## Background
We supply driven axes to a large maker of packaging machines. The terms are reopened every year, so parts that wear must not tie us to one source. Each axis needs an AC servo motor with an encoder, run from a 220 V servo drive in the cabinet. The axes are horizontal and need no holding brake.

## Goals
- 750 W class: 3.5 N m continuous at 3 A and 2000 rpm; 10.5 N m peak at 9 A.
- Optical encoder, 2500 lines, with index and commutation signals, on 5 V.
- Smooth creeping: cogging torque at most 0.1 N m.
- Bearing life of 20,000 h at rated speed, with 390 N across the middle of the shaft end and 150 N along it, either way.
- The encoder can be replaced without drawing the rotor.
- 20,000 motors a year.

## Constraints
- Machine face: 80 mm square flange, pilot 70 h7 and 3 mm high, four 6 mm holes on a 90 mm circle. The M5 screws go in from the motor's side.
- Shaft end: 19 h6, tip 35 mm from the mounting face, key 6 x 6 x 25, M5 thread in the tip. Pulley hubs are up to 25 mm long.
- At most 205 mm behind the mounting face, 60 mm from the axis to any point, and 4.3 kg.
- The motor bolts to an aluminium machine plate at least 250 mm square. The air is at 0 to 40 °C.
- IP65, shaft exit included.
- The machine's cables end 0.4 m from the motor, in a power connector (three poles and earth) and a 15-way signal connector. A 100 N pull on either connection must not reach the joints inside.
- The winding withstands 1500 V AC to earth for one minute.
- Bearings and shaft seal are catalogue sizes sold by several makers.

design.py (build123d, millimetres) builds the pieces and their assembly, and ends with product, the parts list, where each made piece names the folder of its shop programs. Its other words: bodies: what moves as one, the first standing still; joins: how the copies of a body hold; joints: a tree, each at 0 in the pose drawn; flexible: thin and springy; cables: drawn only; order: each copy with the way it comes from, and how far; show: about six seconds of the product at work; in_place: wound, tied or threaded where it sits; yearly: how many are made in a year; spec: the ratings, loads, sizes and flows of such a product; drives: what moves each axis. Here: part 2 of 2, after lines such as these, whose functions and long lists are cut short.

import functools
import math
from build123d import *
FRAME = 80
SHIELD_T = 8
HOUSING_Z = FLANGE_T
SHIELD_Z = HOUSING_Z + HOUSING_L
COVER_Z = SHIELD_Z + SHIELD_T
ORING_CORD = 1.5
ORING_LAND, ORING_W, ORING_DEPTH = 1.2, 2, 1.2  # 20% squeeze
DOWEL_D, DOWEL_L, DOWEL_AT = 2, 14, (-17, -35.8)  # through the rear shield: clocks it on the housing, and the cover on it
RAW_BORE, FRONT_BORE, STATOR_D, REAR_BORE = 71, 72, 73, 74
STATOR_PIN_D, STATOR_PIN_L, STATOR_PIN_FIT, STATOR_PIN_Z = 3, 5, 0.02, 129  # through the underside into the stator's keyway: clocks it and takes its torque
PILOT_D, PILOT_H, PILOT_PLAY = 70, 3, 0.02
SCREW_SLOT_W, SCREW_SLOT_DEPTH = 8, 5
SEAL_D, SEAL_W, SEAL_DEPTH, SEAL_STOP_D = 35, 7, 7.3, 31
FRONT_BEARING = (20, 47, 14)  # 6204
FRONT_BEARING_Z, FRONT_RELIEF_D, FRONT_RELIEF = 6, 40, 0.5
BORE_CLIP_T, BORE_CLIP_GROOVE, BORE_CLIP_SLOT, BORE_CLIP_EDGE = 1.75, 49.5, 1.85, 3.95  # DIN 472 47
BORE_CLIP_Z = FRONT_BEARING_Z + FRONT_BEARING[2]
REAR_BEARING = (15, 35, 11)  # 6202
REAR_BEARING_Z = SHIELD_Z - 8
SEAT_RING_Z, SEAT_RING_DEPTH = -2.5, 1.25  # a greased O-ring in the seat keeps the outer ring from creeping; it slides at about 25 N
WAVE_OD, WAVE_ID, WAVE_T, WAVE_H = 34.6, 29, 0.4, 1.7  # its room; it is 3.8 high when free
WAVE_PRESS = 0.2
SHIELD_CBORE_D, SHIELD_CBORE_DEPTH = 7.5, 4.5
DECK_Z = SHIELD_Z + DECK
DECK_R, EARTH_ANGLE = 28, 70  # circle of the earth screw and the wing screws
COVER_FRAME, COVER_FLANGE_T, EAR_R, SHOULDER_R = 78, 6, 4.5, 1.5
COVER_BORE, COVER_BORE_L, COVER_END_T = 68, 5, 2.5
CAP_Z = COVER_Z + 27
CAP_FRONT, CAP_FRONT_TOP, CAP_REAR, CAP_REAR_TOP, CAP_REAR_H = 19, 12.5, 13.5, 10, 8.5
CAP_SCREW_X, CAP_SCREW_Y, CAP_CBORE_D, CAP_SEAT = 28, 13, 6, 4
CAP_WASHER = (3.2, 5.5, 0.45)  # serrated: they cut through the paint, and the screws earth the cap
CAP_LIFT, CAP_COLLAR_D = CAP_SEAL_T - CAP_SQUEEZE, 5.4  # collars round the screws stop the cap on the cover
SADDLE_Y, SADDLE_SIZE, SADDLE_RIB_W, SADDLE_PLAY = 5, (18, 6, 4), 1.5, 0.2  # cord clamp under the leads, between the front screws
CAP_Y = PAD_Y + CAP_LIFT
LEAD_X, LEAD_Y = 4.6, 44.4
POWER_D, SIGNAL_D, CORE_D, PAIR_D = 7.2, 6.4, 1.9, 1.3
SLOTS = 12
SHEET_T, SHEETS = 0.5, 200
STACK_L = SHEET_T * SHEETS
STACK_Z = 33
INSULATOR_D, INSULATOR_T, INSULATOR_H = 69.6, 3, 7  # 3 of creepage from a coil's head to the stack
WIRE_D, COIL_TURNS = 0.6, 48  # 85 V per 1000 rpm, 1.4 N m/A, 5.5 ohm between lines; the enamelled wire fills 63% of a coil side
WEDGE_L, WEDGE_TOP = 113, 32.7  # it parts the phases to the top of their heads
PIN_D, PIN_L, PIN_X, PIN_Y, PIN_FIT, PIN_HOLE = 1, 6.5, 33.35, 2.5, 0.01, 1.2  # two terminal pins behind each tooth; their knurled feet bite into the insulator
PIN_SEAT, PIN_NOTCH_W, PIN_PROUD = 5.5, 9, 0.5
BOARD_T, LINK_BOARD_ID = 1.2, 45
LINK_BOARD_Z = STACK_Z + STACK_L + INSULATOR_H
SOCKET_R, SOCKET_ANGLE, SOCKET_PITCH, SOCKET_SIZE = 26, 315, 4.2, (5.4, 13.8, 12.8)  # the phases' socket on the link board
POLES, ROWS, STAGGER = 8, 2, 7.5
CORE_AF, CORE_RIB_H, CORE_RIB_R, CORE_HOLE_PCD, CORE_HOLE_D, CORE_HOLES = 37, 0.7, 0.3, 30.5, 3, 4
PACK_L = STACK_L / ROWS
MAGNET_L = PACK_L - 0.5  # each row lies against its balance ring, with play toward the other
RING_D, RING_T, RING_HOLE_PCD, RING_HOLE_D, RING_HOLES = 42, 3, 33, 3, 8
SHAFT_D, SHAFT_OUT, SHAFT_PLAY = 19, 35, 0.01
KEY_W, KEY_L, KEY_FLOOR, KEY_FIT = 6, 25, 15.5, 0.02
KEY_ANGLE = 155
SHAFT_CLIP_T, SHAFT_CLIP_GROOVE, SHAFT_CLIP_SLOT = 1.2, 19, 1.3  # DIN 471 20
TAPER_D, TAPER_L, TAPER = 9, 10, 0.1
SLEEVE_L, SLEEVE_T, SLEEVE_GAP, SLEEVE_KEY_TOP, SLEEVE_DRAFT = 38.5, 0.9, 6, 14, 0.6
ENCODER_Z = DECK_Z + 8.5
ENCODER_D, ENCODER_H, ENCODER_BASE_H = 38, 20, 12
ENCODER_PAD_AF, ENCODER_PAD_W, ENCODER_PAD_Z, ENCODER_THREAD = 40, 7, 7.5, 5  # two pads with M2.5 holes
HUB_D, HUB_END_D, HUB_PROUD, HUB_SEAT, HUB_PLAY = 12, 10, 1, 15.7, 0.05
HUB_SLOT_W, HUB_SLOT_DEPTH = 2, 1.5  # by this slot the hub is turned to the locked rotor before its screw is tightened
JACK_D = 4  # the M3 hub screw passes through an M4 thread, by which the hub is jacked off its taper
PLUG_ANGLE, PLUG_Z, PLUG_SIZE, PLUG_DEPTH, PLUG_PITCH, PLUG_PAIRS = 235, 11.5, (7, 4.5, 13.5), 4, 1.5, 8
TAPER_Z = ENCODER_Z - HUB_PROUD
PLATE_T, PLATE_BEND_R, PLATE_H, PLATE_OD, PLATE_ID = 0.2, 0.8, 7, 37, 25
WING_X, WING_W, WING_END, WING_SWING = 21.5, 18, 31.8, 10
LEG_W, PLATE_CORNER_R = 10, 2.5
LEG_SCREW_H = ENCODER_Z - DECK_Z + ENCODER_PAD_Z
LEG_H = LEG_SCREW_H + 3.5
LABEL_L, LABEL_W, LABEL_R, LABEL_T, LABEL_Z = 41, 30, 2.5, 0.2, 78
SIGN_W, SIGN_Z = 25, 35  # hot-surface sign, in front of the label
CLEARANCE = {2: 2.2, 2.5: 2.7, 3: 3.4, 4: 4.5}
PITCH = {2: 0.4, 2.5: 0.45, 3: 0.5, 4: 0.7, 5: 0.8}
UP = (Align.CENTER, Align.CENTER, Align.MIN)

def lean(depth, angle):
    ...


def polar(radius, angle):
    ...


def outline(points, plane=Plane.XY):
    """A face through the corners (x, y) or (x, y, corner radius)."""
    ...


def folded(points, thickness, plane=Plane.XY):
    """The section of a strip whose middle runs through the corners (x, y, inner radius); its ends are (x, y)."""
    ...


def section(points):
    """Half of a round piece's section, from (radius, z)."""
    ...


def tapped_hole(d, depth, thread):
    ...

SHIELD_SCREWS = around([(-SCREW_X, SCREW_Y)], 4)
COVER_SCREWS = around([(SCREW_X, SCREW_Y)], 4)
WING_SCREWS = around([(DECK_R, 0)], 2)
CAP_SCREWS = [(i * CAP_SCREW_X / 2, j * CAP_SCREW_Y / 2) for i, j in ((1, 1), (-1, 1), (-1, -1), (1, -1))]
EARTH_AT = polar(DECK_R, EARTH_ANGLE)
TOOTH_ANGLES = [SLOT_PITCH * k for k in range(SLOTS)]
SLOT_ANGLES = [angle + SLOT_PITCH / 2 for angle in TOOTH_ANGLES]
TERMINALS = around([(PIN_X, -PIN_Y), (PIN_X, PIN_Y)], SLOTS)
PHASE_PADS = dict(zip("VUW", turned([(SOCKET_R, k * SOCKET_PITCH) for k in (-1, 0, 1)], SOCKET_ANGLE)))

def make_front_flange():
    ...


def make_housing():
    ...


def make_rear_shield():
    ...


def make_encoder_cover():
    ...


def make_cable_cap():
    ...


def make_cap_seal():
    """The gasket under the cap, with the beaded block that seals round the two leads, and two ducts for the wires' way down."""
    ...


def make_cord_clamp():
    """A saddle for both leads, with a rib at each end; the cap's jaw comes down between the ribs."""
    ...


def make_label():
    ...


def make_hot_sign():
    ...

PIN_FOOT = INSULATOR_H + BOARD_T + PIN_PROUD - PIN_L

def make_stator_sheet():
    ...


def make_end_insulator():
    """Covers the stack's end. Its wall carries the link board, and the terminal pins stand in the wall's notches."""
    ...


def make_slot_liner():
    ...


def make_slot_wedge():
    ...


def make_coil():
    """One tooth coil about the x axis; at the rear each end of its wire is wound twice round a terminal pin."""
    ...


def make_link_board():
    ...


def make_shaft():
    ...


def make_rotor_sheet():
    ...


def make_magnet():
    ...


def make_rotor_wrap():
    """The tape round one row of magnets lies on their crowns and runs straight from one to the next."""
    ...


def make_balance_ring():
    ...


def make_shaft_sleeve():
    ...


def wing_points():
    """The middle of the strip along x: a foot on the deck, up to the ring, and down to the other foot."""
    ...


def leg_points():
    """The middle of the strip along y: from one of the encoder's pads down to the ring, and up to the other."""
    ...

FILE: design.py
def make_spring_plate():
    """Stiff only about the axis: the wings' uprights give along x, the legs along y, and the ring along z. The wings' slots trim the zero."""
    with BuildPart() as plate:
        extrude(folded(wing_points(), PLATE_T, Plane.XZ), WING_W / 2, both=True)
        extrude(folded(leg_points(), PLATE_T, Plane.YZ), LEG_W / 2, both=True)
        fillet([e for e in plate.edges() if abs(e.length - PLATE_T) < 1e-3 and (abs(e.center().X) > WING_END - 0.01 or e.center().Z > LEG_H - 0.01)], PLATE_CORNER_R)
        with Locations((0, 0, PLATE_H)):
            Cylinder(PLATE_OD / 2, PLATE_T, align=UP)
        Cylinder(PLATE_ID / 2, LEG_H, align=UP, mode=Mode.SUBTRACT)
        with BuildSketch():
            for middle in (0, 180):
                SlotArc(Edge.make_circle(DECK_R, start_angle=middle - WING_SWING, end_angle=middle + WING_SWING), CLEARANCE[3])
        extrude(amount=PLATE_T, mode=Mode.SUBTRACT)
        with BuildSketch(Plane.XZ):
            with Locations((0, LEG_SCREW_H)):
                Circle(CLEARANCE[2.5] / 2)
        extrude(amount=ENCODER_PAD_AF, both=True, mode=Mode.SUBTRACT)
    return plate.part


# ======== Bought parts ========
def tube(bore, outside, length, edge=0.0):
    with BuildPart() as ring:
        with BuildSketch():
            Circle(outside / 2)
            Circle(bore / 2, mode=Mode.SUBTRACT)
        extrude(amount=length)
        if edge:
            chamfer(ring.edges().filter_by(GeomType.CIRCLE), edge)
    return ring.part


def make_inner_ring(bore, outside, width):
    pitch, ball = (bore + outside) / 2, 0.29 * (outside - bore)
    with BuildPart() as ring:
        add(tube(bore, bore + 0.32 * (outside - bore), width, 0.3))
        with Locations((0, 0, width / 2)):
            Torus(pitch / 2, ball / 2 + 0.02, mode=Mode.SUBTRACT)
    return ring.part


def make_outer_ring(bore, outside, width):
    pitch, ball = (bore + outside) / 2, 0.29 * (outside - bore)
    with BuildPart() as ring:
        add(tube(bore + 0.34 * (outside - bore), outside, width, 0.3))
        with Locations((0, 0, width / 2)):
            Torus(pitch / 2, ball / 2)
    return ring.part


def make_socket_screw(d, length):
    head, key = {3: (5.5, 2.5), 4: (7, 3)}[d]
    with BuildPart() as screw:
        revolve(section([(0, -length), (0.38 * d, -length), (d / 2, 0.12 * d - length), (d / 2, 0), (head / 2, 0), (head / 2, 0.9 * d), (0.45 * head, d), (0, d)]), Axis.Z)
        with BuildSketch(Plane.XY.offset(d)):
            RegularPolygon(key / 2, 6, major_radius=False)
        extrude(amount=-0.55 * d, mode=Mode.SUBTRACT)
    return screw.part


def make_pan_screw(d, length):
    head, high = {2: (4, 1.6), 2.5: (5, 2.1), 3: (5.6, 2.4), 4: (8, 3.1)}[d]
    with BuildPart() as screw:
        revolve(section([(0, -length), (0.38 * d, -length), (d / 2, 0.12 * d - length), (d / 2, 0), (head / 2, 0), (head / 2, high, 0.55 * high), (0, high)]), Axis.Z)
        with BuildSketch(Plane.XY.offset(high)):
            Rectangle(0.5 * head, 0.12 * head)
            Rectangle(0.12 * head, 0.5 * head)
        extrude(amount=-0.55 * high, mode=Mode.SUBTRACT)
    return screw.part


SPRING_WASHERS = {3: (3.1, 5.6, 1), 4: (4.1, 7, 1.2)}  # DIN 7980


def make_spring_washer(d):
    bore, outside, thickness = SPRING_WASHERS[d]
    with BuildPart() as washer:
        add(tube(bore, outside, thickness))
        with Locations(Location((outside / 2, 0, thickness / 2), (30, 0, 0))):
            Box(outside / 2 + 1, 0.2, 4, mode=Mode.SUBTRACT)
    return washer.part


def make_toothed_washer():
    with BuildPart() as washer:
        with BuildSketch():
            Circle(4)
            Circle(4.3 / 2, mode=Mode.SUBTRACT)
            with PolarLocations(4, 12):
                Rectangle(2, 0.5, mode=Mode.SUBTRACT)
        extrude(amount=0.5)
    return washer.part


def make_o_ring(bore):
    """The O-ring that seals in that bore."""
    with BuildPart() as ring:
        Torus((bore - ORING_CORD) / 2, ORING_CORD / 2)
    return ring.part


def make_lip_seal():
    r, h, w = FRONT_BEARING[0] / 2, (SEAL_D - FRONT_BEARING[0]) / 2, SEAL_W
    case = [(0.93, 0), (1, 0.1), (1, 0.9), (0.93, 1), (0.76, 1), (0.72, 0.95), (0.72, 0.28)]
    lips = [(0.3, 0.28), (0.25, 0.42), (0.3, 0.56), (0.41, 0.62), (0.41, 0.7), (0.3, 0.76), (0.36, 0.8), (0.36, 0.88), (0.3, 0.95), (0.23, 0.95), (0, 0.72), (0.205, 0.28), (0.21, 0.18), (0, 0.1), (0, 0.04), (0.22, 0)]
    with BuildPart() as seal:
        revolve(section([*[(r + a * h, b * w) for a, b in case], *[(r + a * w, b * w) for a, b in lips]]), Axis.Z)
    return seal.part


def make_wave_washer():
    wave = (WAVE_H + WAVE_PRESS - WAVE_T) / 2
    rims = [Edge.make_spline([(*polar(d / 2, a), wave + wave * math.cos(math.radians(3 * a))) for a in range(0, 360, 10)], periodic=True) for d in (WAVE_ID, WAVE_OD)]
    with BuildPart() as washer:
        extrude(Face.make_surface_from_curves(*rims), amount=WAVE_T, dir=(0, 0, 1))
    return washer.part


def make_bore_circlip():
    outer, back, lug, hole, gap = BORE_CLIP_GROOVE / 2, 4.4, 6.4, 2.5, 7.3
    reach, across = outer - lug + hole, gap / 2 + hole
    turn = math.asin(across / reach)
    with BuildPart() as ring:
        with BuildSketch() as flat:
            Circle(outer + back)
            with Locations((0, -0.2 * back)):
                Circle(outer - 0.8 * back, mode=Mode.SUBTRACT)
            with Locations(Rot(0, 0, math.degrees(turn)) * Pos(-gap / 4, -outer)):
                Rectangle(2 * hole + gap / 2, 2 * lug)
            mirror(about=Plane.YZ)
            Circle(outer, mode=Mode.INTERSECT)
            Rectangle(gap, 2 * outer, align=(Align.CENTER, Align.MAX), mode=Mode.SUBTRACT)
            fillet(flat.vertices(), 0.2 * back)
            with Locations(*[(side * across, -reach * math.cos(turn)) for side in (-1, 1)]):
                Circle(hole / 2, mode=Mode.SUBTRACT)
        extrude(amount=BORE_CLIP_T)
    return ring.part


def make_shaft_circlip():
    inner, back, lug, hole, gap = SHAFT_CLIP_GROOVE / 2, 2.6, 4, 2, 3.6
    across = (gap + lug) / 2
    down = math.sqrt((inner + lug - hole) ** 2 - across**2)
    with BuildPart() as ring:
        with BuildSketch() as flat:
            with Locations((0, 0.2 * back)):
                Circle(inner + 0.8 * back)
            with Locations((-across, -0.6 * inner), (across, -0.6 * inner)):
                Rectangle(lug, inner + lug, align=(Align.CENTER, Align.MAX))
            Circle(inner + lug, mode=Mode.INTERSECT)
            Circle(inner, mode=Mode.SUBTRACT)
            Rectangle(gap, inner + 2 * lug, align=(Align.CENTER, Align.MAX), mode=Mode.SUBTRACT)
            fillet(flat.vertices(), 0.15 * back)
            with Locations((-across, -down), (across, -down)):
                Circle(hole / 2, mode=Mode.SUBTRACT)
        extrude(amount=SHAFT_CLIP_T)
    return ring.part


def make_key():
    with BuildPart() as key:
        with BuildSketch():
            SlotOverall(KEY_L, KEY_W)
        extrude(amount=KEY_W)
        chamfer(key.faces().sort_by(Axis.Z)[0].edges() + key.faces().sort_by(Axis.Z)[-1].edges(), 0.3)
    return key.part


def make_pin(d, length, edge):
    with BuildPart() as pin:
        Cylinder(d / 2, length, align=UP)
        chamfer(pin.edges().filter_by(GeomType.CIRCLE), edge)
    return pin.part


SOCKET_WALL, SOCKET_DEPTH, SOCKET_PLAY, PHASE_PLUG_H = 0.8, 9.8, 0.05, 10
LATCH_W, LATCH_T, LATCH_BARB, LATCH_Z = 3.4, 0.9, 0.7, 8.5


def socket_mouth(play):
    """The socket's opening; one bevelled corner is its key."""
    x, y = (size / 2 - SOCKET_WALL - play for size in SOCKET_SIZE[:2])
    return [(x, y), (-x, y), (-x, 1.2 - y), (1.2 - x, -y), (x, -y)]


def make_phase_socket():
    """An upright three-way header; the ramp for the plug's latch is on its +x side."""
    deep, wide, high = SOCKET_SIZE
    with BuildPart() as socket:
        Box(deep, wide, high, align=UP)
        extrude(outline(socket_mouth(0), Plane.XY.offset(high)), SOCKET_DEPTH, dir=(0, 0, -1), mode=Mode.SUBTRACT)
        extrude(outline([(deep / 2, LATCH_Z), (deep / 2 + LATCH_BARB, LATCH_Z), (deep / 2, LATCH_Z + 2.5)], Plane.XZ), LATCH_W / 2, both=True)
        with Locations((0, 0, -BOARD_T - PIN_PROUD)):
            with GridLocations(0, SOCKET_PITCH, 1, 3):
                Cylinder(PIN_D / 2, BOARD_T + PIN_PROUD, align=UP)
    return socket.part


def make_phase_plug():
    """The header's plug, about the header's origin."""
    deep, wide, high = SOCKET_SIZE
    wall, arm, top = deep / 2 + SOCKET_PLAY, deep / 2 + LATCH_BARB + 2 * SOCKET_PLAY, high + PHASE_PLUG_H
    latch = [(deep / 2, top - 4), (arm, top - 4), (arm, LATCH_Z - SOCKET_PLAY), (wall, LATCH_Z - SOCKET_PLAY), (arm, LATCH_Z - 2), (arm + LATCH_T, LATCH_Z - 2),
             (arm + LATCH_T, top), (arm, top), (arm, top - 3), (deep / 2, top - 3)]
    with BuildPart() as plug:
        with Locations((0, 0, high)):
            Box(deep, wide, PHASE_PLUG_H, align=UP)
        extrude(outline(socket_mouth(SOCKET_PLAY), Plane.XY.offset(high)), SOCKET_DEPTH - 0.2, dir=(0, 0, -1))
        chamfer(plug.edges().group_by(Axis.Z)[0], 0.4)
        extrude(outline(latch, Plane.XZ), LATCH_W / 2, both=True)
        with Locations((0, 0, top - 2)):
            with GridLocations(0, SOCKET_PITCH, 1, 3):
                Box(3.2, 3.2, 2, align=UP, mode=Mode.SUBTRACT)
    return plug.part


LUG_T, LUG_BARREL, LUG_NECK, LUG_SLEEVE_L = 0.75, 3.3, 7, 10  # crimp ring terminal M4


def make_earth_lug():
    with BuildPart() as lug:
        with BuildSketch():
            Circle(4)
            Rectangle(LUG_NECK - 0.2, 0.85 * LUG_BARREL, align=(Align.MIN, Align.CENTER))
            Circle(4.3 / 2, mode=Mode.SUBTRACT)
        extrude(amount=LUG_T)
        with BuildSketch(Plane.YZ.offset(LUG_NECK - 0.8)):
            with Locations((0, LUG_BARREL / 2)):
                Circle(LUG_BARREL / 2)
                Circle(LUG_BARREL / 2 - LUG_T, mode=Mode.SUBTRACT)
        extrude(amount=4.8)
    return lug.part


def make_lug_sleeve():
    with BuildPart() as sleeve:
        with BuildSketch(Plane.YZ.offset(LUG_NECK)):
            with Locations((0, LUG_BARREL / 2)):
                Circle(LUG_BARREL / 2 + 0.5)
                Circle(LUG_BARREL / 2 + 0.03, mode=Mode.SUBTRACT)
        extrude(amount=LUG_SLEEVE_L)
    return sleeve.part


def hub_points(play):
    r, collar, end = HUB_D / 2 + play, HUB_D / 2 + 3 + play, HUB_END_D / 2 + play
    return [(r, -HUB_PROUD), (r, 2 - play), (collar, 2 - play), (collar, ENCODER_BASE_H + play), (end, ENCODER_BASE_H + play), (end, ENCODER_H + HUB_PROUD)]


def make_encoder_hub():
    end, seat, floor = ENCODER_H + HUB_PROUD, HUB_SEAT - HUB_PROUD, TAPER_L + 1 - HUB_PROUD
    bore = [(3.2, end), (3.2, seat), (JACK_D / 2, seat), (JACK_D / 2, floor), (TAPER_D / 2 - TAPER * (TAPER_L + 1) / 2, floor), (TAPER_D / 2 - TAPER * 0.3 / 2, 0.3 - HUB_PROUD), (TAPER_D / 2 + 0.3, -HUB_PROUD)]
    with BuildPart() as hub:
        revolve(section([*hub_points(0), *bore]), Axis.Z)
        with Locations((0, 0, end - HUB_SLOT_DEPTH)):
            Box(HUB_D, HUB_SLOT_W, HUB_SLOT_DEPTH, align=UP, mode=Mode.SUBTRACT)
    return hub.part


def plug_body():
    """The encoder's plug along x, from the floor of its socket; the rib is its key."""
    long, wide, high = PLUG_SIZE
    with BuildPart() as body:
        Box(long, wide, high, align=(Align.MIN, Align.CENTER, Align.CENTER))
        with Locations((0, wide / 2, 0)):
            Box(long, 1.6, 3, align=(Align.MIN, Align.CENTER, Align.CENTER))
    return body.part


PLUG_PLACE = Rot(0, 0, PLUG_ANGLE) * Pos(ENCODER_D / 2 - PLUG_DEPTH, 0, PLUG_Z)


def make_encoder_body():
    """The encoder's metal case, with a seam between base and cap, and its socket sunk in the side."""
    r, socket, hole = ENCODER_D / 2, plug_body(), tapped_hole(2.5, ENCODER_THREAD + 1, ENCODER_THREAD)
    with BuildPart() as body:
        revolve(section([(0, 0), (r, 0, 0.5), (r, ENCODER_BASE_H), (r - 0.3, ENCODER_BASE_H), (r - 0.3, ENCODER_H, 1), (0, ENCODER_H)]), Axis.Z)
        with Locations((0, 0, ENCODER_PAD_Z)):
            Box(ENCODER_PAD_W, ENCODER_PAD_AF, ENCODER_PAD_W - 2)
        revolve(section([(0, -HUB_PROUD), *hub_points(HUB_PLAY), (0, ENCODER_H + HUB_PROUD)]), Axis.Z, mode=Mode.SUBTRACT)
        with Locations(*[Location((0, side * ENCODER_PAD_AF / 2, ENCODER_PAD_Z), (90 * side, 0, 0)) for side in (-1, 1)]):
            add(hole, mode=Mode.SUBTRACT)
        with Locations(PLUG_PLACE):
            add(socket, mode=Mode.SUBTRACT)
    return body.part


def make_board_plug():
    body = plug_body()
    with BuildPart() as plug:
        add(body)
        with BuildSketch(Plane.YZ.offset(PLUG_SIZE[0])):
            with GridLocations(PLUG_PITCH, PLUG_PITCH, 2, PLUG_PAIRS):
                Rectangle(1, 1)
        extrude(amount=-1, mode=Mode.SUBTRACT)
    return plug.part


POWER_PLUG_SIZE, POWER_NOSE_W, POWER_NOSE_H, POWER_NOSE_L = (28, 18, 28), 23, 12, 8


def make_power_plug():
    """A keyed four-pin plug with a clamping hood; the lead enters at the origin, and the pins point along z."""
    wide, high, long = POWER_PLUG_SIZE
    with BuildPart() as plug:
        with BuildSketch():
            RectangleRounded(wide, high, 4)
        extrude(amount=long)
        chamfer(plug.faces().sort_by(Axis.Z)[0].edges(), 1)
        with BuildSketch(Plane.XY.offset(long)):
            RectangleRounded(POWER_NOSE_W, POWER_NOSE_H, 2)
            with Locations((0, POWER_NOSE_H / 2)):  # key
                Rectangle(3, 3)
            RectangleRounded(POWER_NOSE_W - 3, POWER_NOSE_H - 3, 1, mode=Mode.SUBTRACT)
        extrude(amount=POWER_NOSE_L)
        with Locations((0, 0, long)):
            with GridLocations(5, 0, 4, 1):
                Cylinder(1, POWER_NOSE_L - 1, align=UP)
        with Locations(Location((0, high / 2, long - 3), (90, 0, 0))):  # the hood's screw
            Cylinder(2.5, 1.5, align=UP, mode=Mode.SUBTRACT)
    return plug.part


SIGNAL_PLUG_SIZE, SIGNAL_PITCH, CLAMP_SIZE, CLAMP_Z = (14, 22.5, 20), 4.2, (12, 2.5, 15), -5


def make_signal_plug():
    """A hooded 15-way plug with a latch; the lead enters at the origin, and the contacts point along z."""
    wide, high, long = SIGNAL_PLUG_SIZE
    with BuildPart() as plug:
        with BuildSketch():
            RectangleRounded(wide, high, 1)
        extrude(amount=long)
        chamfer(plug.faces().sort_by(Axis.Z)[0].edges(), 0.8)
        with Locations((0, 0, long - 8)):
            with GridLocations(SIGNAL_PITCH, SIGNAL_PITCH, 3, 5):
                Box(3.2, 3.2, 8, align=UP, mode=Mode.SUBTRACT)
        latch = [(0, 9), (2, 9), (2, 5), (3.5, 5), (3.5, long + 3), (1, long + 3), (1, long + 1), (2, long + 1), (2, 12), (0, 12)]
        extrude(outline([(-high / 2 - y, z) for y, z in latch], Plane.YZ), 3, both=True)
    return plug.part


def make_plug_clamp():
    """The encoder plug's cord grip: a strap on the hood, with a jaw that bears on the lead."""
    (wide, thick, long), top = CLAMP_SIZE, SIGNAL_PLUG_SIZE[1] / 2
    side = [(top, CLAMP_Z + long), (top + thick, CLAMP_Z + long, 1), (top + thick, CLAMP_Z, 2), (SIGNAL_D / 4, CLAMP_Z), (SIGNAL_D / 4, 0), (top, 0)]
    with BuildPart() as clamp:
        extrude(outline(side, Plane.YZ), wide / 2, both=True)
        Cylinder(SIGNAL_D / 2 + 0.2, 2 * long, mode=Mode.SUBTRACT)
    return clamp.part


# ======== Places ========
MOTOR = Location((0, 0, FRAME / 2), (90, 0, 0))
ROTOR = MOTOR * Rot(0, 0, KEY_ANGLE)
CAP = Pos(0, -CAP_Z, FRAME / 2 + CAP_Y)
GASKET = CAP * Pos(0, 0, -CAP_LIFT)
LUG_ANGLE = EARTH_ANGLE - 108
ROW_ANGLES = [STAGGER * (row - (ROWS - 1) / 2) for row in range(ROWS)]
ROW_Z = [STACK_Z, STACK_Z + STACK_L - MAGNET_L]
PACK_SHEETS = SHEETS // ROWS
SOCKET_Z = LINK_BOARD_Z + BOARD_T
POWER_PLUG = Location((57, -123, 48), (128, 0, 0))
SIGNAL_PLUG = Location((80, -113, 34), (125, 0, 0)) * Rot(0, 14, 0)
TIE = Location((55, -97, 68), (0, 0, 30)) * Rot(99, 0, 0)


def at(z, xy=(0, 0), turn=0, flip=False):
    """A place on the motor's axis or beside it, z behind the mounting face."""
    return MOTOR * Pos(*xy, z) * Rot(180 * flip, 0, turn)


def on_rotor(z, turn=0):
    return ROTOR * Pos(0, 0, z) * Rot(0, 0, turn)


if __name__ == "__main__":
    stator_sheet, rotor_sheet, insulator, liner, wedge, coil = make_stator_sheet(), make_rotor_sheet(), make_end_insulator(), make_slot_liner(), make_slot_wedge(), make_coil()
    magnet, wrap, balance_ring, spring_washer, plain_washer = make_magnet(), make_rotor_wrap(), make_balance_ring(), make_spring_washer(3), tube(3.2, 7, 0.5)
    shield_screw, cover_screw, cap_screw, cap_washer = make_socket_screw(4, 12), make_socket_screw(3, 12), make_socket_screw(3, 10), tube(*CAP_WASHER)
    wing_screw, plate_screw, terminal = make_pan_screw(3, 6), make_pan_screw(2.5, 4), make_pin(PIN_D, PIN_L, 0.3)
    groove, socket = ORING_LAND + ORING_W / 2, at(SOCKET_Z, polar(SOCKET_R, SOCKET_ANGLE), SOCKET_ANGLE)
    assembly = Compound(children=[
        at(HOUSING_Z) * make_housing(),  # Housing-1
        at(0) * make_front_flange(),  # Front flange-1
        at(SHIELD_Z) * make_rear_shield(),  # Rear shield-1
        at(COVER_Z) * make_encoder_cover(),  # Encoder cover-1
        CAP * make_cable_cap(),  # Cable cap-1
        GASKET * make_cap_seal(),  # Cap seal-1
        GASKET * Pos(0, SADDLE_Y, 0) * make_cord_clamp(),  # Cord clamp-1
        Pos(0, -LABEL_Z, FRAME) * make_label(),  # Label-1
        Pos(0, -SIGN_Z, FRAME) * make_hot_sign(),  # Hot sign-1
        *[at(SCREW_SLOT_DEPTH, xy, flip=True) * shield_screw for xy in SHIELD_SCREWS],  # Shield screw
        *[at(COVER_Z - SHIELD_CBORE_DEPTH, xy) * shield_screw for xy in SHIELD_SCREWS],  # Shield screw
        *[at(COVER_Z + COVER_FLANGE_T, xy) * spring_washer for xy in COVER_SCREWS],  # Spring washer
        *[at(COVER_Z + COVER_FLANGE_T + 1, xy) * cover_screw for xy in COVER_SCREWS],  # Cover screw
        *[CAP * Pos(x, y, CAP_SEAT) * cap_washer for x, y in CAP_SCREWS],  # Cap washer
        *[CAP * Pos(x, y, CAP_SEAT + CAP_WASHER[2]) * cap_screw for x, y in CAP_SCREWS],  # Cap screw
        at(SHIELD_Z + (SHIELD_T - DOWEL_L) / 2, DOWEL_AT) * make_pin(DOWEL_D, DOWEL_L, 0.2),  # Shield dowel-1
        Pos(0, -STATOR_PIN_Z, 0) * make_pin(STATOR_PIN_D, STATOR_PIN_L, 0.3),  # Stator pin-1
        at(HOUSING_Z + groove) * make_o_ring(FRONT_BORE),  # Front O-ring-1
        at(SHIELD_Z - groove) * make_o_ring(REAR_BORE),  # Rear O-ring-1
        at(COVER_Z + groove) * make_o_ring(COVER_BORE),  # Cover O-ring-1
        at(SHIELD_Z + SEAT_RING_Z) * make_o_ring(REAR_BEARING[1] + 2 * ORING_CORD),  # Seat O-ring-1
        at(SEAL_DEPTH - PILOT_H - SEAL_W) * make_lip_seal(),  # Lip seal-1
        *[at(STACK_Z + k * SHEET_T) * stator_sheet for k in range(SHEETS)],  # Stator sheet
        at(STACK_Z, flip=True) * insulator,  # End insulator-1
        at(STACK_Z + STACK_L) * insulator,  # End insulator-2
        *[at(STACK_Z - INSULATOR_T, turn=angle) * liner for angle in SLOT_ANGLES],  # Slot liner
        *[at(STACK_Z + (STACK_L - WEDGE_L) / 2, turn=angle) * wedge for angle in SLOT_ANGLES],  # Slot wedge
        *[at(STACK_Z + STACK_L + PIN_FOOT, xy) * terminal for xy in TERMINALS],  # Terminal pin
        *[at(STACK_Z + STACK_L / 2, turn=angle) * coil for angle in TOOTH_ANGLES],  # Coil
        at(LINK_BOARD_Z) * make_link_board(),  # Link board-1
        socket * make_phase_socket(),  # Phase socket-1
        socket * make_phase_plug(),  # Phase plug-1
        on_rotor(0) * make_shaft(),  # Shaft-1
        ROTOR * Location((KEY_FLOOR - SHAFT_D / 2, 0, KEY_L / 2 - SHAFT_OUT), (0, 90, 0)) * make_key(),  # Key-1
        on_rotor(-SLEEVE_GAP) * Rot(180, 0, 0) * make_shaft_sleeve(),  # Shaft sleeve-1
        *[on_rotor(STACK_Z + k * SHEET_T, ROW_ANGLES[0]) * rotor_sheet for k in range(PACK_SHEETS)],  # Rotor sheet
        *[on_rotor(STACK_Z + PACK_L + (k + 1) * SHEET_T, ROW_ANGLES[1]) * Rot(180, 0, 0) * rotor_sheet for k in range(PACK_SHEETS)],  # Rotor sheet
        *[on_rotor(z, angle + 360 * k / POLES) * Pos(CORE_AF / 2, 0, 0) * magnet for z, angle in zip(ROW_Z, ROW_ANGLES) for k in range(POLES)],  # Magnet
        *[on_rotor(z, angle) * wrap for z, angle in zip(ROW_Z, ROW_ANGLES)],  # Rotor wrap
        *[on_rotor(z) * balance_ring for z in (STACK_Z - RING_T, STACK_Z + STACK_L)],  # Balance ring
        at(FRONT_BEARING_Z) * make_inner_ring(*FRONT_BEARING),  # Front bearing inner-1
        at(FRONT_BEARING_Z) * make_outer_ring(*FRONT_BEARING),  # Front bearing outer-1
        at(BORE_CLIP_Z) * make_bore_circlip(),  # Bore circlip-1
        on_rotor(FRONT_BEARING_Z - SHAFT_CLIP_T) * make_shaft_circlip(),  # Shaft circlip-1
        at(REAR_BEARING_Z) * make_inner_ring(*REAR_BEARING),  # Rear bearing inner-1
        at(REAR_BEARING_Z) * make_outer_ring(*REAR_BEARING),  # Rear bearing outer-1
        at(REAR_BEARING_Z + REAR_BEARING[2]) * make_wave_washer(),  # Wave washer-1
        at(DECK_Z, EARTH_AT) * make_toothed_washer(),  # Toothed washer-1
        at(DECK_Z + 0.5, EARTH_AT, LUG_ANGLE) * make_earth_lug(),  # Earth lug-1
        at(DECK_Z + 0.5, EARTH_AT, LUG_ANGLE) * make_lug_sleeve(),  # Earth lug sleeve-1
        at(DECK_Z + 0.5 + LUG_T, EARTH_AT) * make_spring_washer(4),  # Earth washer-1
        at(DECK_Z + 0.5 + LUG_T + SPRING_WASHERS[4][2], EARTH_AT) * make_pan_screw(4, 8),  # Earth screw-1
        at(DECK_Z) * make_spring_plate(),  # Spring plate-1
        *[at(DECK_Z + PLATE_T, xy) * plain_washer for xy in WING_SCREWS],  # Wing washer
        *[at(DECK_Z + PLATE_T + 0.5, xy) * wing_screw for xy in WING_SCREWS],  # Wing screw
        *[at(DECK_Z + LEG_SCREW_H, (0, side * (ENCODER_PAD_AF / 2 + PLATE_T))) * Rot(-90 * side, 0, 0) * plate_screw for side in (1, -1)],  # Plate screw
        at(ENCODER_Z) * make_encoder_body(),  # Encoder body-1
        on_rotor(ENCODER_Z) * make_encoder_hub(),  # Encoder hub-1
        on_rotor(TAPER_Z + HUB_SEAT) * cover_screw,  # Hub screw-1
        at(ENCODER_Z) * PLUG_PLACE * make_board_plug(),  # Board plug-1
        POWER_PLUG * make_power_plug(),  # Power plug-1
        SIGNAL_PLUG * make_signal_plug(),  # Encoder plug-1
        SIGNAL_PLUG * make_plug_clamp(),  # Encoder plug clamp-1
    ])


# ======== Product ========
def copies(name, count, first=1):
    return [f"{name}-{k}" for k in range(first, first + count)]


def thread(d, start, end):
    return {"male": False, "d": d, "pitch": PITCH[d], "from": list(start), "to": list(end)}


def way(x, y, z, dx=0, dy=0, dz=0):
    """A point of a cable inside the motor, with its direction if one is given."""
    point = ["frame", [round(v, 2) for v in (x, -z, FRAME / 2 + y)]]
    return point + [[dx, -dz, dy]] if dx or dy or dz else point


SHEATH_END = CAP_Z - 1.5  # behind the cord clamp
CORE_PITCH, CORE_BEND, PAIR_BEND = 2.1, 6, 4.2
POWER_LANE, SIGNAL_LANE = 26.5, 28  # radii at which the wires go round the encoder, on opposite sides, as slack for taking the cover off


def wire(d, finish, bend, corners):
    """A wire that runs straight between the corners (x, y, z), and round each at that radius."""
    corners = [Vector(corner) for corner in corners]
    ways = [(b - a).normalized() for a, b in zip(corners, corners[1:])]
    points = [(corners[0], ways[0])]
    for corner, before, after in zip(corners[1:], ways, ways[1:]):
        short = lean(bend, before.get_angle(after) / 2)
        points += [(corner - before * short, before), (corner + after * short, after)]
    return {"d": d, "finish": finish, "through": [way(*point, *[round(v, 3) for v in heading]) for point, heading in [*points, (corners[-1], ways[-1])]]}


def down(x, rise, bend, pitch, lane):
    """From inside a lead's sheath, that far above its lowest wire, down through the window to the lane."""
    y, z = LEAD_Y - pitch + rise, SHEATH_END + bend + rise
    return [(x, y, SHEATH_END - 2), (x, y, z), (x, math.sqrt(lane**2 - x**2), z)]


def power_core(column, row, angles):
    lane = POWER_LANE + column * CORE_PITCH / 2
    start = down(LEAD_X + column * CORE_PITCH / 2, row * CORE_PITCH, CORE_BEND, CORE_PITCH / 2, lane)
    return [*start, *[(*polar(lane, angle), start[-1][2]) for angle in angles]]


def phase_core(phase, finish, column, row):
    corners = power_core(column, row, (55, 30, 8))
    return wire(CORE_D, finish, CORE_BEND, [*corners, (*PHASE_PADS[phase], corners[-1][2]), (*PHASE_PADS[phase], SOCKET_Z + SOCKET_SIZE[2] + PHASE_PLUG_H - 2)])


def earth_core():
    """The longest core, with a loop of slack."""
    lug = [(*(a + b for a, b in zip(EARTH_AT, polar(s, LUG_ANGLE))), DECK_Z + 0.5 + LUG_BARREL / 2) for s in (LUG_NECK + LUG_SLEEVE_L + 4, LUG_NECK + 4)]
    return wire(CORE_D, "#7fb02a plastic", CORE_BEND, [*power_core(1, 0, (55, 28, 5, -20)), (*polar(DECK_R, -20), ENCODER_Z + 4), *lug])


def signal_pair(k, finish):
    """One twisted pair from the encoder lead round to the plug."""
    row, column = divmod(k, 2)
    lane, z = SIGNAL_LANE + (column - 0.5) * PAIR_D, ENCODER_Z + PLUG_Z + (k - (PLUG_PAIRS - 1) / 2) * PLUG_PITCH
    start = down(-LEAD_X - (column - 0.5) * PAIR_D, row * PAIR_D, PAIR_BEND, 1.5 * PAIR_D, lane)
    fan = [(*polar(lane, angle), start[-1][2] + part * (z - start[-1][2])) for angle, part in ((125, 0), (150, 0.35), (175, 0.7), (200, 1), (PLUG_ANGLE, 1))]
    return wire(PAIR_D, finish, PAIR_BEND, [*start, *fan, (*polar(ENCODER_D / 2 - PLUG_DEPTH + PLUG_SIZE[0] - 1, PLUG_ANGLE), z)])


def lead(d, finish, x, bends, plug):
    end, heading = plug.position, plug.z_axis.direction
    return {"d": d, "finish": finish, "through": [
        way(x, LEAD_Y, SHEATH_END, dz=-1), way(x, LEAD_Y, CAP_Z - CAP_FRONT, dz=-1), *[["frame", list(p)] for p in bends], ["frame", list(end), list(heading)]]}


TIE_WIRE = 1.8
TIE_ROUND = [(-7.5, -8), (-5, -16), (-0.5, -22), (8, -23), (13.5, -17.5), (14, -9), (11, -1.5), (6.5, 5.5), (0, 10.5), (-7, 14.5), (-11, 8), (-10, 0)]


def twist_tie():
    """Two turns of coated wire round the folded leads."""
    turns = [TIE * Pos(x, y, TIE_WIRE * (k / len(TIE_ROUND) - 1)) for k, (x, y) in enumerate(2 * TIE_ROUND + TIE_ROUND[:2])]
    return {"d": TIE_WIRE, "finish": "#d8cc3a plastic", "through": [["frame", [round(v, 1) for v in place.position]] for place in turns]}


POWER_BENDS = [
    (5, -154, 84.5), (9.5, -135, 86), (17.5, -116, 90.5), (26, -100.5, 89.5), (36.5, -92.5, 83.5), (51, -91.5, 74), (63.5, -101.5, 68),
    (70, -121, 69), (73, -142.5, 71), (79, -160, 57.5), (84.5, -156.5, 30.5), (75.5, -131, 18), (68, -108, 33.5), (60.5, -89, 51.5),
    (55.5, -64, 54.5), (53.5, -37.5, 61.5), (48, -27.5, 80), (38.5, -49.5, 108), (39.5, -68, 106.5), (43.5, -84.5, 95.5), (49, -100.5, 76.5)]

SIGNAL_BENDS = [
    (-4, -154.5, 84), (1.5, -136.5, 83.5), (10, -121, 83.5), (20.5, -110, 84), (31, -101.5, 82.5), (47, -96, 70.5), (59.5, -106, 60.5), (64, -127.5, 58.5),
    (66, -148.5, 57.5), (82, -169, 22), (84.5, -158.5, 8), (80, -130.5, 5.5), (63.5, -107.5, 27), (52.5, -95, 55), (39.5, -86, 74.5), (27, -75.5, 91.5),
    (20, -62, 99.5), (19.5, -49, 100), (25, -38, 96), (34.5, -32.5, 89), (46.5, -36, 79.5), (55, -49, 72), (60, -72.5, 65.5), (63.5, -92.5, 57.5)]

STATOR_SHEETS, ROTOR_SHEETS = copies("Stator sheet", SHEETS), copies("Rotor sheet", SHEETS)
PACKS = [ROTOR_SHEETS[:PACK_SHEETS], ROTOR_SHEETS[PACK_SHEETS:]]
LINERS, WEDGES, COILS, PINS = copies("Slot liner", SLOTS), copies("Slot wedge", SLOTS), copies("Coil", SLOTS), copies("Terminal pin", 2 * SLOTS)
MAGNETS, WRAPS = copies("Magnet", ROWS * POLES), copies("Rotor wrap", ROWS)
LOCKED_SCREWS = [("Shield screw", 8, "Housing-1"), ("Wing screw", 2, "Rear shield-1"), ("Plate screw", 2, "Encoder body-1")]
ENCODER = "enclosed optical servo encoder 38 mm with bearings, taper 9 1:10, 2500 lines, A B Z and 8-pole U V W, RS-422, 5 V 200 mA, -20 to 105 C"
FRONT, REAR, ABOVE, BELOW = [0, 1, 0], [0, -1, 0], [0, 0, 1], [0, 0, -1]
BLACK = "#18181a paint"


def put(names, side=None, travel=0):
    step = {"put": [names] if isinstance(names, str) else names}
    return {**step, "from": side, "travel": travel} if side else step


def stacked(sheets):
    return [put(sheets[0]), *[put(sheet, REAR, 2) for sheet in sheets[1:]]]


def outward(angle):
    x, y = polar(1, angle)
    return [x, 0, y]


product = {
    "name": "AC servo motor 80 mm, 750 W, 3.5 N m, 2000 rpm",
    "yearly": 20000,
    "pieces": {
        "Housing": {"folder": "housing", "material": "aluminium 6063-T6", "finish": BLACK},
        "Front flange": {"folder": "front_flange", "material": "aluminium A380", "finish": BLACK},
        "Rear shield": {"folder": "rear_shield", "material": "aluminium A380", "finish": BLACK},
        "Encoder cover": {"folder": "encoder_cover", "material": "aluminium A380", "finish": BLACK},
        "Cable cap": {"folder": "cable_cap", "material": "aluminium A380", "finish": BLACK},
        "Cap seal": {"folder": "cap_seal", "material": "rubber NBR", "finish": "black rubber"},
        "Cord clamp": {"folder": "cord_clamp", "material": "PA6-GF30 V0", "finish": "black plastic"},
        "Label": {"folder": "label", "material": "PET", "finish": "white plastic"},
        "Hot sign": {"bought": "self-adhesive hot-surface warning sign ISO 7010 W017, 25 x 25 x 0.2, polyester, for 150 C", "material": "PET", "finish": "yellow plastic", "grams": 0.2},
        "Stator sheet": {"folder": "stator_sheet", "material": "electrical steel M400-50A", "finish": "steel"},
        "End insulator": {"folder": "end_insulator", "material": "PBT-GF30 V0", "finish": "#e6dcc0 plastic"},
        "Slot liner": {"folder": "slot_liner", "material": "PET laminate DMD class F", "finish": "white plastic", "flexible": True},
        "Slot wedge": {"folder": "slot_wedge", "material": "PET laminate DMD class F", "finish": "white plastic", "flexible": True},
        "Link board": {"folder": "link_board", "material": "FR4", "finish": "green plastic"},
        "Shaft": {"folder": "shaft", "material": "steel C45", "finish": "bright steel"},
        "Shaft sleeve": {"folder": "shaft_sleeve", "material": "LDPE", "finish": "clear", "flexible": True},
        "Rotor sheet": {"folder": "rotor_sheet", "material": "electrical steel M400-50A", "finish": "steel"},
        "Balance ring": {"folder": "balance_ring", "material": "aluminium 5052-H32", "finish": "aluminium"},
        "Spring plate": {"folder": "spring_plate", "material": "stainless spring steel 301", "finish": "stainless steel", "flexible": True},
        "Encoder body": {"bought": ENCODER, "material": "aluminium", "finish": "aluminium", "grams": 48,
                         "threads": [thread(2.5, (0, side * ENCODER_PAD_AF / 2, ENCODER_PAD_Z), (0, side * (ENCODER_PAD_AF / 2 - ENCODER_THREAD), ENCODER_PAD_Z)) for side in (1, -1)]},
        "Encoder hub": {"bought": ENCODER, "material": "stainless steel", "finish": "stainless steel", "grams": 16},
        "Coil": {"bought": f"enamelled copper winding wire {WIRE_D} mm, class F, {COIL_TURNS} turns", "material": "copper", "finish": "copper", "grams": 28.6},
        "Magnet": {"bought": "sintered NdFeB segment magnet N38SH 49.5 x 13.4 x 3.2, nickel plated", "material": "neodymium", "finish": "nickel", "grams": 12.6},
        "Rotor wrap": {"bought": "resin-impregnated glass banding tape 0.3", "material": "glass fibre", "finish": "#d9cf9a plastic", "grams": 3.8},
        "Key": {"bought": "parallel key DIN6885 A 6 x 6 x 25, steel C45", "material": "steel C45", "finish": "bright steel", "grams": 6.7},
        "Front bearing inner": {"bought": "BEARING 6204"},
        "Front bearing outer": {"bought": "BEARING 6204"},
        "Rear bearing inner": {"bought": "BEARING 6202"},
        "Rear bearing outer": {"bought": "BEARING 6202"},
        "Bore circlip": {"bought": "bore circlip DIN 472 47 x 1.75, groove 49.5 x 1.85", "material": "spring steel", "finish": "blackened spring steel", "grams": 6.5, "flexible": True},
        "Shaft circlip": {"bought": "shaft circlip DIN 471 20 x 1.2, groove 19 x 1.3", "material": "spring steel", "finish": "blackened spring steel", "grams": 1.3, "flexible": True},
        "Wave washer": {"bought": "wave spring washer for bearing 6202, 34.6 x 29 x 0.4, 3.8 high free, 60 N at 1.7", "material": "spring steel", "finish": "bright steel", "grams": 0.9, "flexible": True},
        "Lip seal": {"bought": "rotary shaft seal 20 x 35 x 7, type AS, nbr", "material": "rubber", "finish": "black rubber", "grams": 10},
        "Front O-ring": {"bought": f"ORING {FRONT_BORE - 3}x{ORING_CORD}"},
        "Rear O-ring": {"bought": f"ORING {REAR_BORE - 3}x{ORING_CORD}"},
        "Cover O-ring": {"bought": f"ORING {COVER_BORE - 3}x{ORING_CORD}"},
        "Seat O-ring": {"bought": f"ORING {REAR_BEARING[1]}x{ORING_CORD}"},
        "Shield dowel": {"bought": f"ISO2338 {DOWEL_D}x{DOWEL_L}"},
        "Stator pin": {"bought": f"ISO2338 {STATOR_PIN_D}x{STATOR_PIN_L}"},
        "Shield screw": {"bought": "ISO4762 M4x12", "finish": "zinc steel"},
        "Cover screw": {"bought": "ISO4762 M3x12", "finish": "zinc steel"},
        "Cap screw": {"bought": "ISO4762 M3x10", "finish": "zinc steel"},
        "Hub screw": {"bought": "ISO4762 M3x12", "finish": "zinc steel"},
        "Earth screw": {"bought": "ISO7045 M4x8"},
        "Wing screw": {"bought": "ISO7045 M3x6"},
        "Plate screw": {"bought": "ISO7045 M2.5x4"},
        "Wing washer": {"bought": "ISO7089 M3"},
        "Spring washer": {"bought": "spring lock washer M3, DIN 7980, square section, 3.1 x 5.6 x 1", "material": "zinc steel", "finish": "zinc steel", "grams": 0.1},
        "Cap washer": {"bought": "serrated safety washer M3 for socket heads, 3.2 x 5.5 x 0.45", "material": "spring steel", "finish": "zinc steel", "grams": 0.05},
        "Earth washer": {"bought": "spring lock washer M4, DIN 7980, square section, 4.1 x 7 x 1.2", "material": "zinc steel", "finish": "zinc steel", "grams": 0.2},
        "Toothed washer": {"bought": "serrated lock washer DIN 6798 A 4.3", "material": "spring steel", "finish": "zinc steel", "grams": 0.15},
        "Earth lug": {"bought": "crimp ring terminal M4, red, 0.5-1.5 mm2", "material": "copper, tinned", "finish": "tin", "grams": 0.56},
        "Earth lug sleeve": {"bought": "crimp ring terminal M4, red, 0.5-1.5 mm2", "material": "pvc", "finish": "red plastic", "grams": 0.08},
        "Terminal pin": {"bought": f"tinned brass terminal pin {PIN_D} x {PIN_L} with knurled foot", "material": "brass", "finish": "tin", "grams": 0.04},
        "Phase socket": {"bought": "keyed upright board header, 3 ways, 4.2 mm pitch, 600 V 13 A, 125 C", "material": "PA6", "finish": "white plastic", "grams": 1.2},
        "Phase plug": {"bought": "keyed latching crimp plug, 3 ways, 4.2 mm pitch, 600 V 13 A, 125 C", "material": "PA6", "finish": "white plastic", "grams": 1.4},
        "Board plug": {"bought": "keyed crimp plug, 2 x 8 ways, 1.5 mm pitch, 100 V 2 A, 105 C", "material": "PBT", "finish": "white plastic", "grams": 0.6},
        "Power plug": {"bought": "keyed cable plug, 3 pins and earth, 250 V 15 A, with cord grip", "material": "PA6", "finish": "black plastic", "grams": 22},
        "Encoder plug": {"bought": "latching cable plug, 15 ways, 4.2 mm pitch, with cord grip", "material": "PA6", "finish": "black plastic", "grams": 6},
        "Encoder plug clamp": {"bought": "latching cable plug, 15 ways, 4.2 mm pitch, with cord grip", "material": "PA6", "finish": "white plastic", "grams": 1},
    },
    "bodies": {
        "frame": ["Housing-1"],
        "rotor": ["Shaft-1", "Key-1", *ROTOR_SHEETS, *MAGNETS, *WRAPS, *copies("Balance ring", 2), "Front bearing inner-1", "Rear bearing inner-1", "Shaft circlip-1",
                  "Encoder hub-1", "Hub screw-1", "Shaft sleeve-1"],
    },
    "joins": [
        *[[a, b, "glue"] for stack in (STATOR_SHEETS, *PACKS) for a, b in zip(stack, stack[1:])],  # bonding varnish, baked under pressure
        *[[STATOR_SHEETS[k], "Housing-1", "press"] for k in (0, SHEETS // 2, -1)],
        ["Stator pin-1", "Housing-1", "press"], ["Shield dowel-1", "Rear shield-1", "press"],
        # The winding traps insulators, liners and wedges, and the dipping varnish bonds them all
        ["End insulator-1", STATOR_SHEETS[0], "glue"], ["End insulator-2", STATOR_SHEETS[-1], "glue"],
        *[[film, coil, "glue"] for films in (LINERS, WEDGES) for film, coil in zip(films, COILS)],
        *[join for k, pin in enumerate(PINS) for join in ([pin, "End insulator-2", "press"], [pin, COILS[k // 2], "solder"], [pin, "Link board-1", "solder"])],
        ["Phase socket-1", "Link board-1", "solder"], ["Phase plug-1", "Phase socket-1", "snap"],
        *[[sheet, "Shaft-1", "press"] for sheet in [*ROTOR_SHEETS, *copies("Balance ring", 2)]],  # on the knurl
        *[[magnet, f"{piece}-{k // POLES + 1}", "glue"] for k, magnet in enumerate(MAGNETS) for piece in ("Balance ring", "Rotor wrap")],
        ["Key-1", "Shaft-1", "press"], ["Shaft sleeve-1", "Shaft-1", "press"],
        ["Front bearing inner-1", "Shaft-1", "press"], ["Rear bearing inner-1", "Shaft-1", "press"], ["Front bearing outer-1", "Front flange-1", "glue"],
        ["Lip seal-1", "Front flange-1", "press"],
        ["Label-1", "Housing-1", "glue"], ["Hot sign-1", "Housing-1", "glue"],
        ["Board plug-1", "Encoder body-1", "press"],
        # removable thread locker on every screw that has no lock washer
        ["Hub screw-1", "Shaft-1", "glue"],
        *[[screw, host, "glue"] for name, count, host in LOCKED_SCREWS for screw in copies(name, count)],
    ],
    "joints": [{"name": "shaft", "type": "hinge", "on": "frame", "moves": "rotor", "at": [0, 0, FRAME / 2], "axis": FRONT}],
    "drives": [{"joint": "shaft", "by": ["Coil-1", "Magnet-1"], "rated": 3.5, "peak": 10.5, "speed": 12000, "brake": False}],
    # Supply rails, both from the separate servo drive, which holds the mains fuses and the over-current and overload trips:
    #   motor: 220 V three-phase from its bridge, 2.7 A at rated torque and 9 A peak. Power plug (250 V 15 A), 4 x 0.75 mm2 lead, phase plug (600 V 13 A) in the link
    #          board's socket, four coils in series a phase, in star. The earth core ends on the lug on the rear shield; screws bond cover, cap and encoder to it.
    #   encoder: 5 V, 200 mA, from its encoder port. Encoder plug, shielded lead, first pair to the board plug in the encoder's socket.
    # Signals: A, B, Z, U, V, W go as six RS-422 pairs from the encoder to the same port. The shield's sleeved drain wire ends on the way of the encoder's case.
    # The motor has no brake, fan or stop button: a stop takes away the drive's enable and opens its supply contactor.
    "cables": [
        lead(POWER_D, "black rubber", LEAD_X, POWER_BENDS, POWER_PLUG),
        lead(SIGNAL_D, "black plastic", -LEAD_X, SIGNAL_BENDS, SIGNAL_PLUG),
        phase_core("U", "red plastic", 1, 1), phase_core("V", "blue plastic", -1, 1), phase_core("W", "black plastic", -1, 0), earth_core(),
        *[signal_pair(k, f"{colour} plastic") for k, colour in enumerate(("red", "green", "blue", "yellow", "brown", "grey", "white", "black"))],
        twist_tie(),
    ],
    "order": [
        {"group": "terminals", "steps": [put("End insulator-2"), put(PINS, REAR, 5)]},
        {"group": "board", "steps": [put("Link board-1"), put("Phase socket-1", REAR, 5)]},
        {"group": "stator", "steps": [
            *stacked(STATOR_SHEETS), put("End insulator-1", FRONT, 10), put("@terminals", REAR, 10), put(LINERS, FRONT, 115),
            {"put": COILS, "in_place": "wound"}, put(WEDGES, FRONT, 117), put("@board", REAR, 10)]},
        {"group": "front pack", "steps": stacked(PACKS[0])}, {"group": "rear pack", "steps": stacked(PACKS[1])},
        {"group": "rotor", "steps": [
            put("Shaft-1"), put("Balance ring-1", REAR, 151), put("@front pack", REAR, 148), put("@rear pack", REAR, 98), put("Balance ring-2", REAR, 48),
            *[put(magnet, outward(KEY_ANGLE + ROW_ANGLES[k // POLES] + 360 * k / POLES), 10) for k, magnet in enumerate(MAGNETS)],
            *[{"put": [wrap], "in_place": "wound"} for wrap in WRAPS], put(["Rear bearing inner-1", "Rear bearing outer-1"], REAR, 42)]},
        {"group": "front end", "steps": [
            put("Front flange-1"), put(["Front bearing inner-1", "Front bearing outer-1"], REAR, 22), put("Bore circlip-1", REAR, 8), put("Front O-ring-1", REAR, 18),
            put("@rotor", REAR, 65), put("Shaft circlip-1", FRONT, 45), put("Lip seal-1", FRONT, 42)]},
        {"group": "rear end", "steps": [
            put("Rear shield-1"), put("Shield dowel-1", REAR, 15), put("Rear O-ring-1", FRONT, 10), put("Cover O-ring-1", REAR, 5), put("Wave washer-1", FRONT, 15), put("Seat O-ring-1", FRONT, 10)]},
        {"group": "encoder", "steps": [
            put(["Encoder body-1", "Encoder hub-1"]), put("Spring plate-1", FRONT, 15), put("Plate screw-1", ABOVE, 8), put("Plate screw-2", BELOW, 8)]},
        put("Housing-1"), put("Stator pin-1", BELOW, 8), put("@stator", REAR, 127), put("@front end", FRONT, 177), put(copies("Shield screw", 4), FRONT, 20),
        put("@rear end", REAR, 42), put(copies("Shield screw", 4, 5), REAR, 20),
        # With the rotor locked by direct current, the hub is turned to the zero by its slot; then its screw is tightened, and the wings trim what is left.
        put("@encoder", REAR, 20), put(copies("Wing washer", 2), REAR, 30), put(copies("Wing screw", 2), REAR, 30), put("Hub screw-1", REAR, 20),
        # The leads come as a tested harness with the cap seal and all their plugs on; the lug and the two inner plugs are passed in through the cover's window.
        put("Toothed washer-1", REAR, 30), put(["Earth lug-1", "Earth lug sleeve-1"], REAR, 30), put("Earth washer-1", REAR, 30), put("Earth screw-1", REAR, 30),
        put("Phase plug-1", REAR, 45), put("Board plug-1", outward(PLUG_ANGLE), 8), put("Encoder cover-1", REAR, 38), put(copies("Spring washer", 4), REAR, 40), put(copies("Cover screw", 4), REAR, 50),
        put("Cord clamp-1", ABOVE, 5), put("Cap seal-1", ABOVE, 12), put("Cable cap-1", ABOVE, 15), put(copies("Cap washer", 4), ABOVE, 10), put(copies("Cap screw", 4), ABOVE, 20),
        put("Key-1", outward(KEY_ANGLE), 10), put("Shaft sleeve-1", FRONT, 35), put("Label-1", ABOVE, 10), put("Hot sign-1", ABOVE, 10),
        put("Power plug-1", [1, 0, 0], 5), put(["Encoder plug-1", "Encoder plug clamp-1"], [1, 0, 0], 5),
    ],
    "show": [
        {"move": {"shaft": 90}, "seconds": 0.8}, {"move": {"shaft": 180}, "seconds": 0.8}, {"move": {"shaft": 0}, "seconds": 1},
        {"move": {"shaft": 1080}, "seconds": 2.2, "steady": True}, {"move": {"shaft": 720}, "seconds": 1.2}],
    "spec": {
        "grams": 4200,
        "volts": 220, "watts": 750, "ip": 65, "mates": [["Front flange-1", "PCD 90"]],
        "loads": [{"joint": "shaft", "newton_metres": 10.5}, {"on": "Shaft-1", "newtons": 390, "way": [0, 0, -1], "at": [0, SHAFT_OUT / 2, FRAME / 2]}]},
}
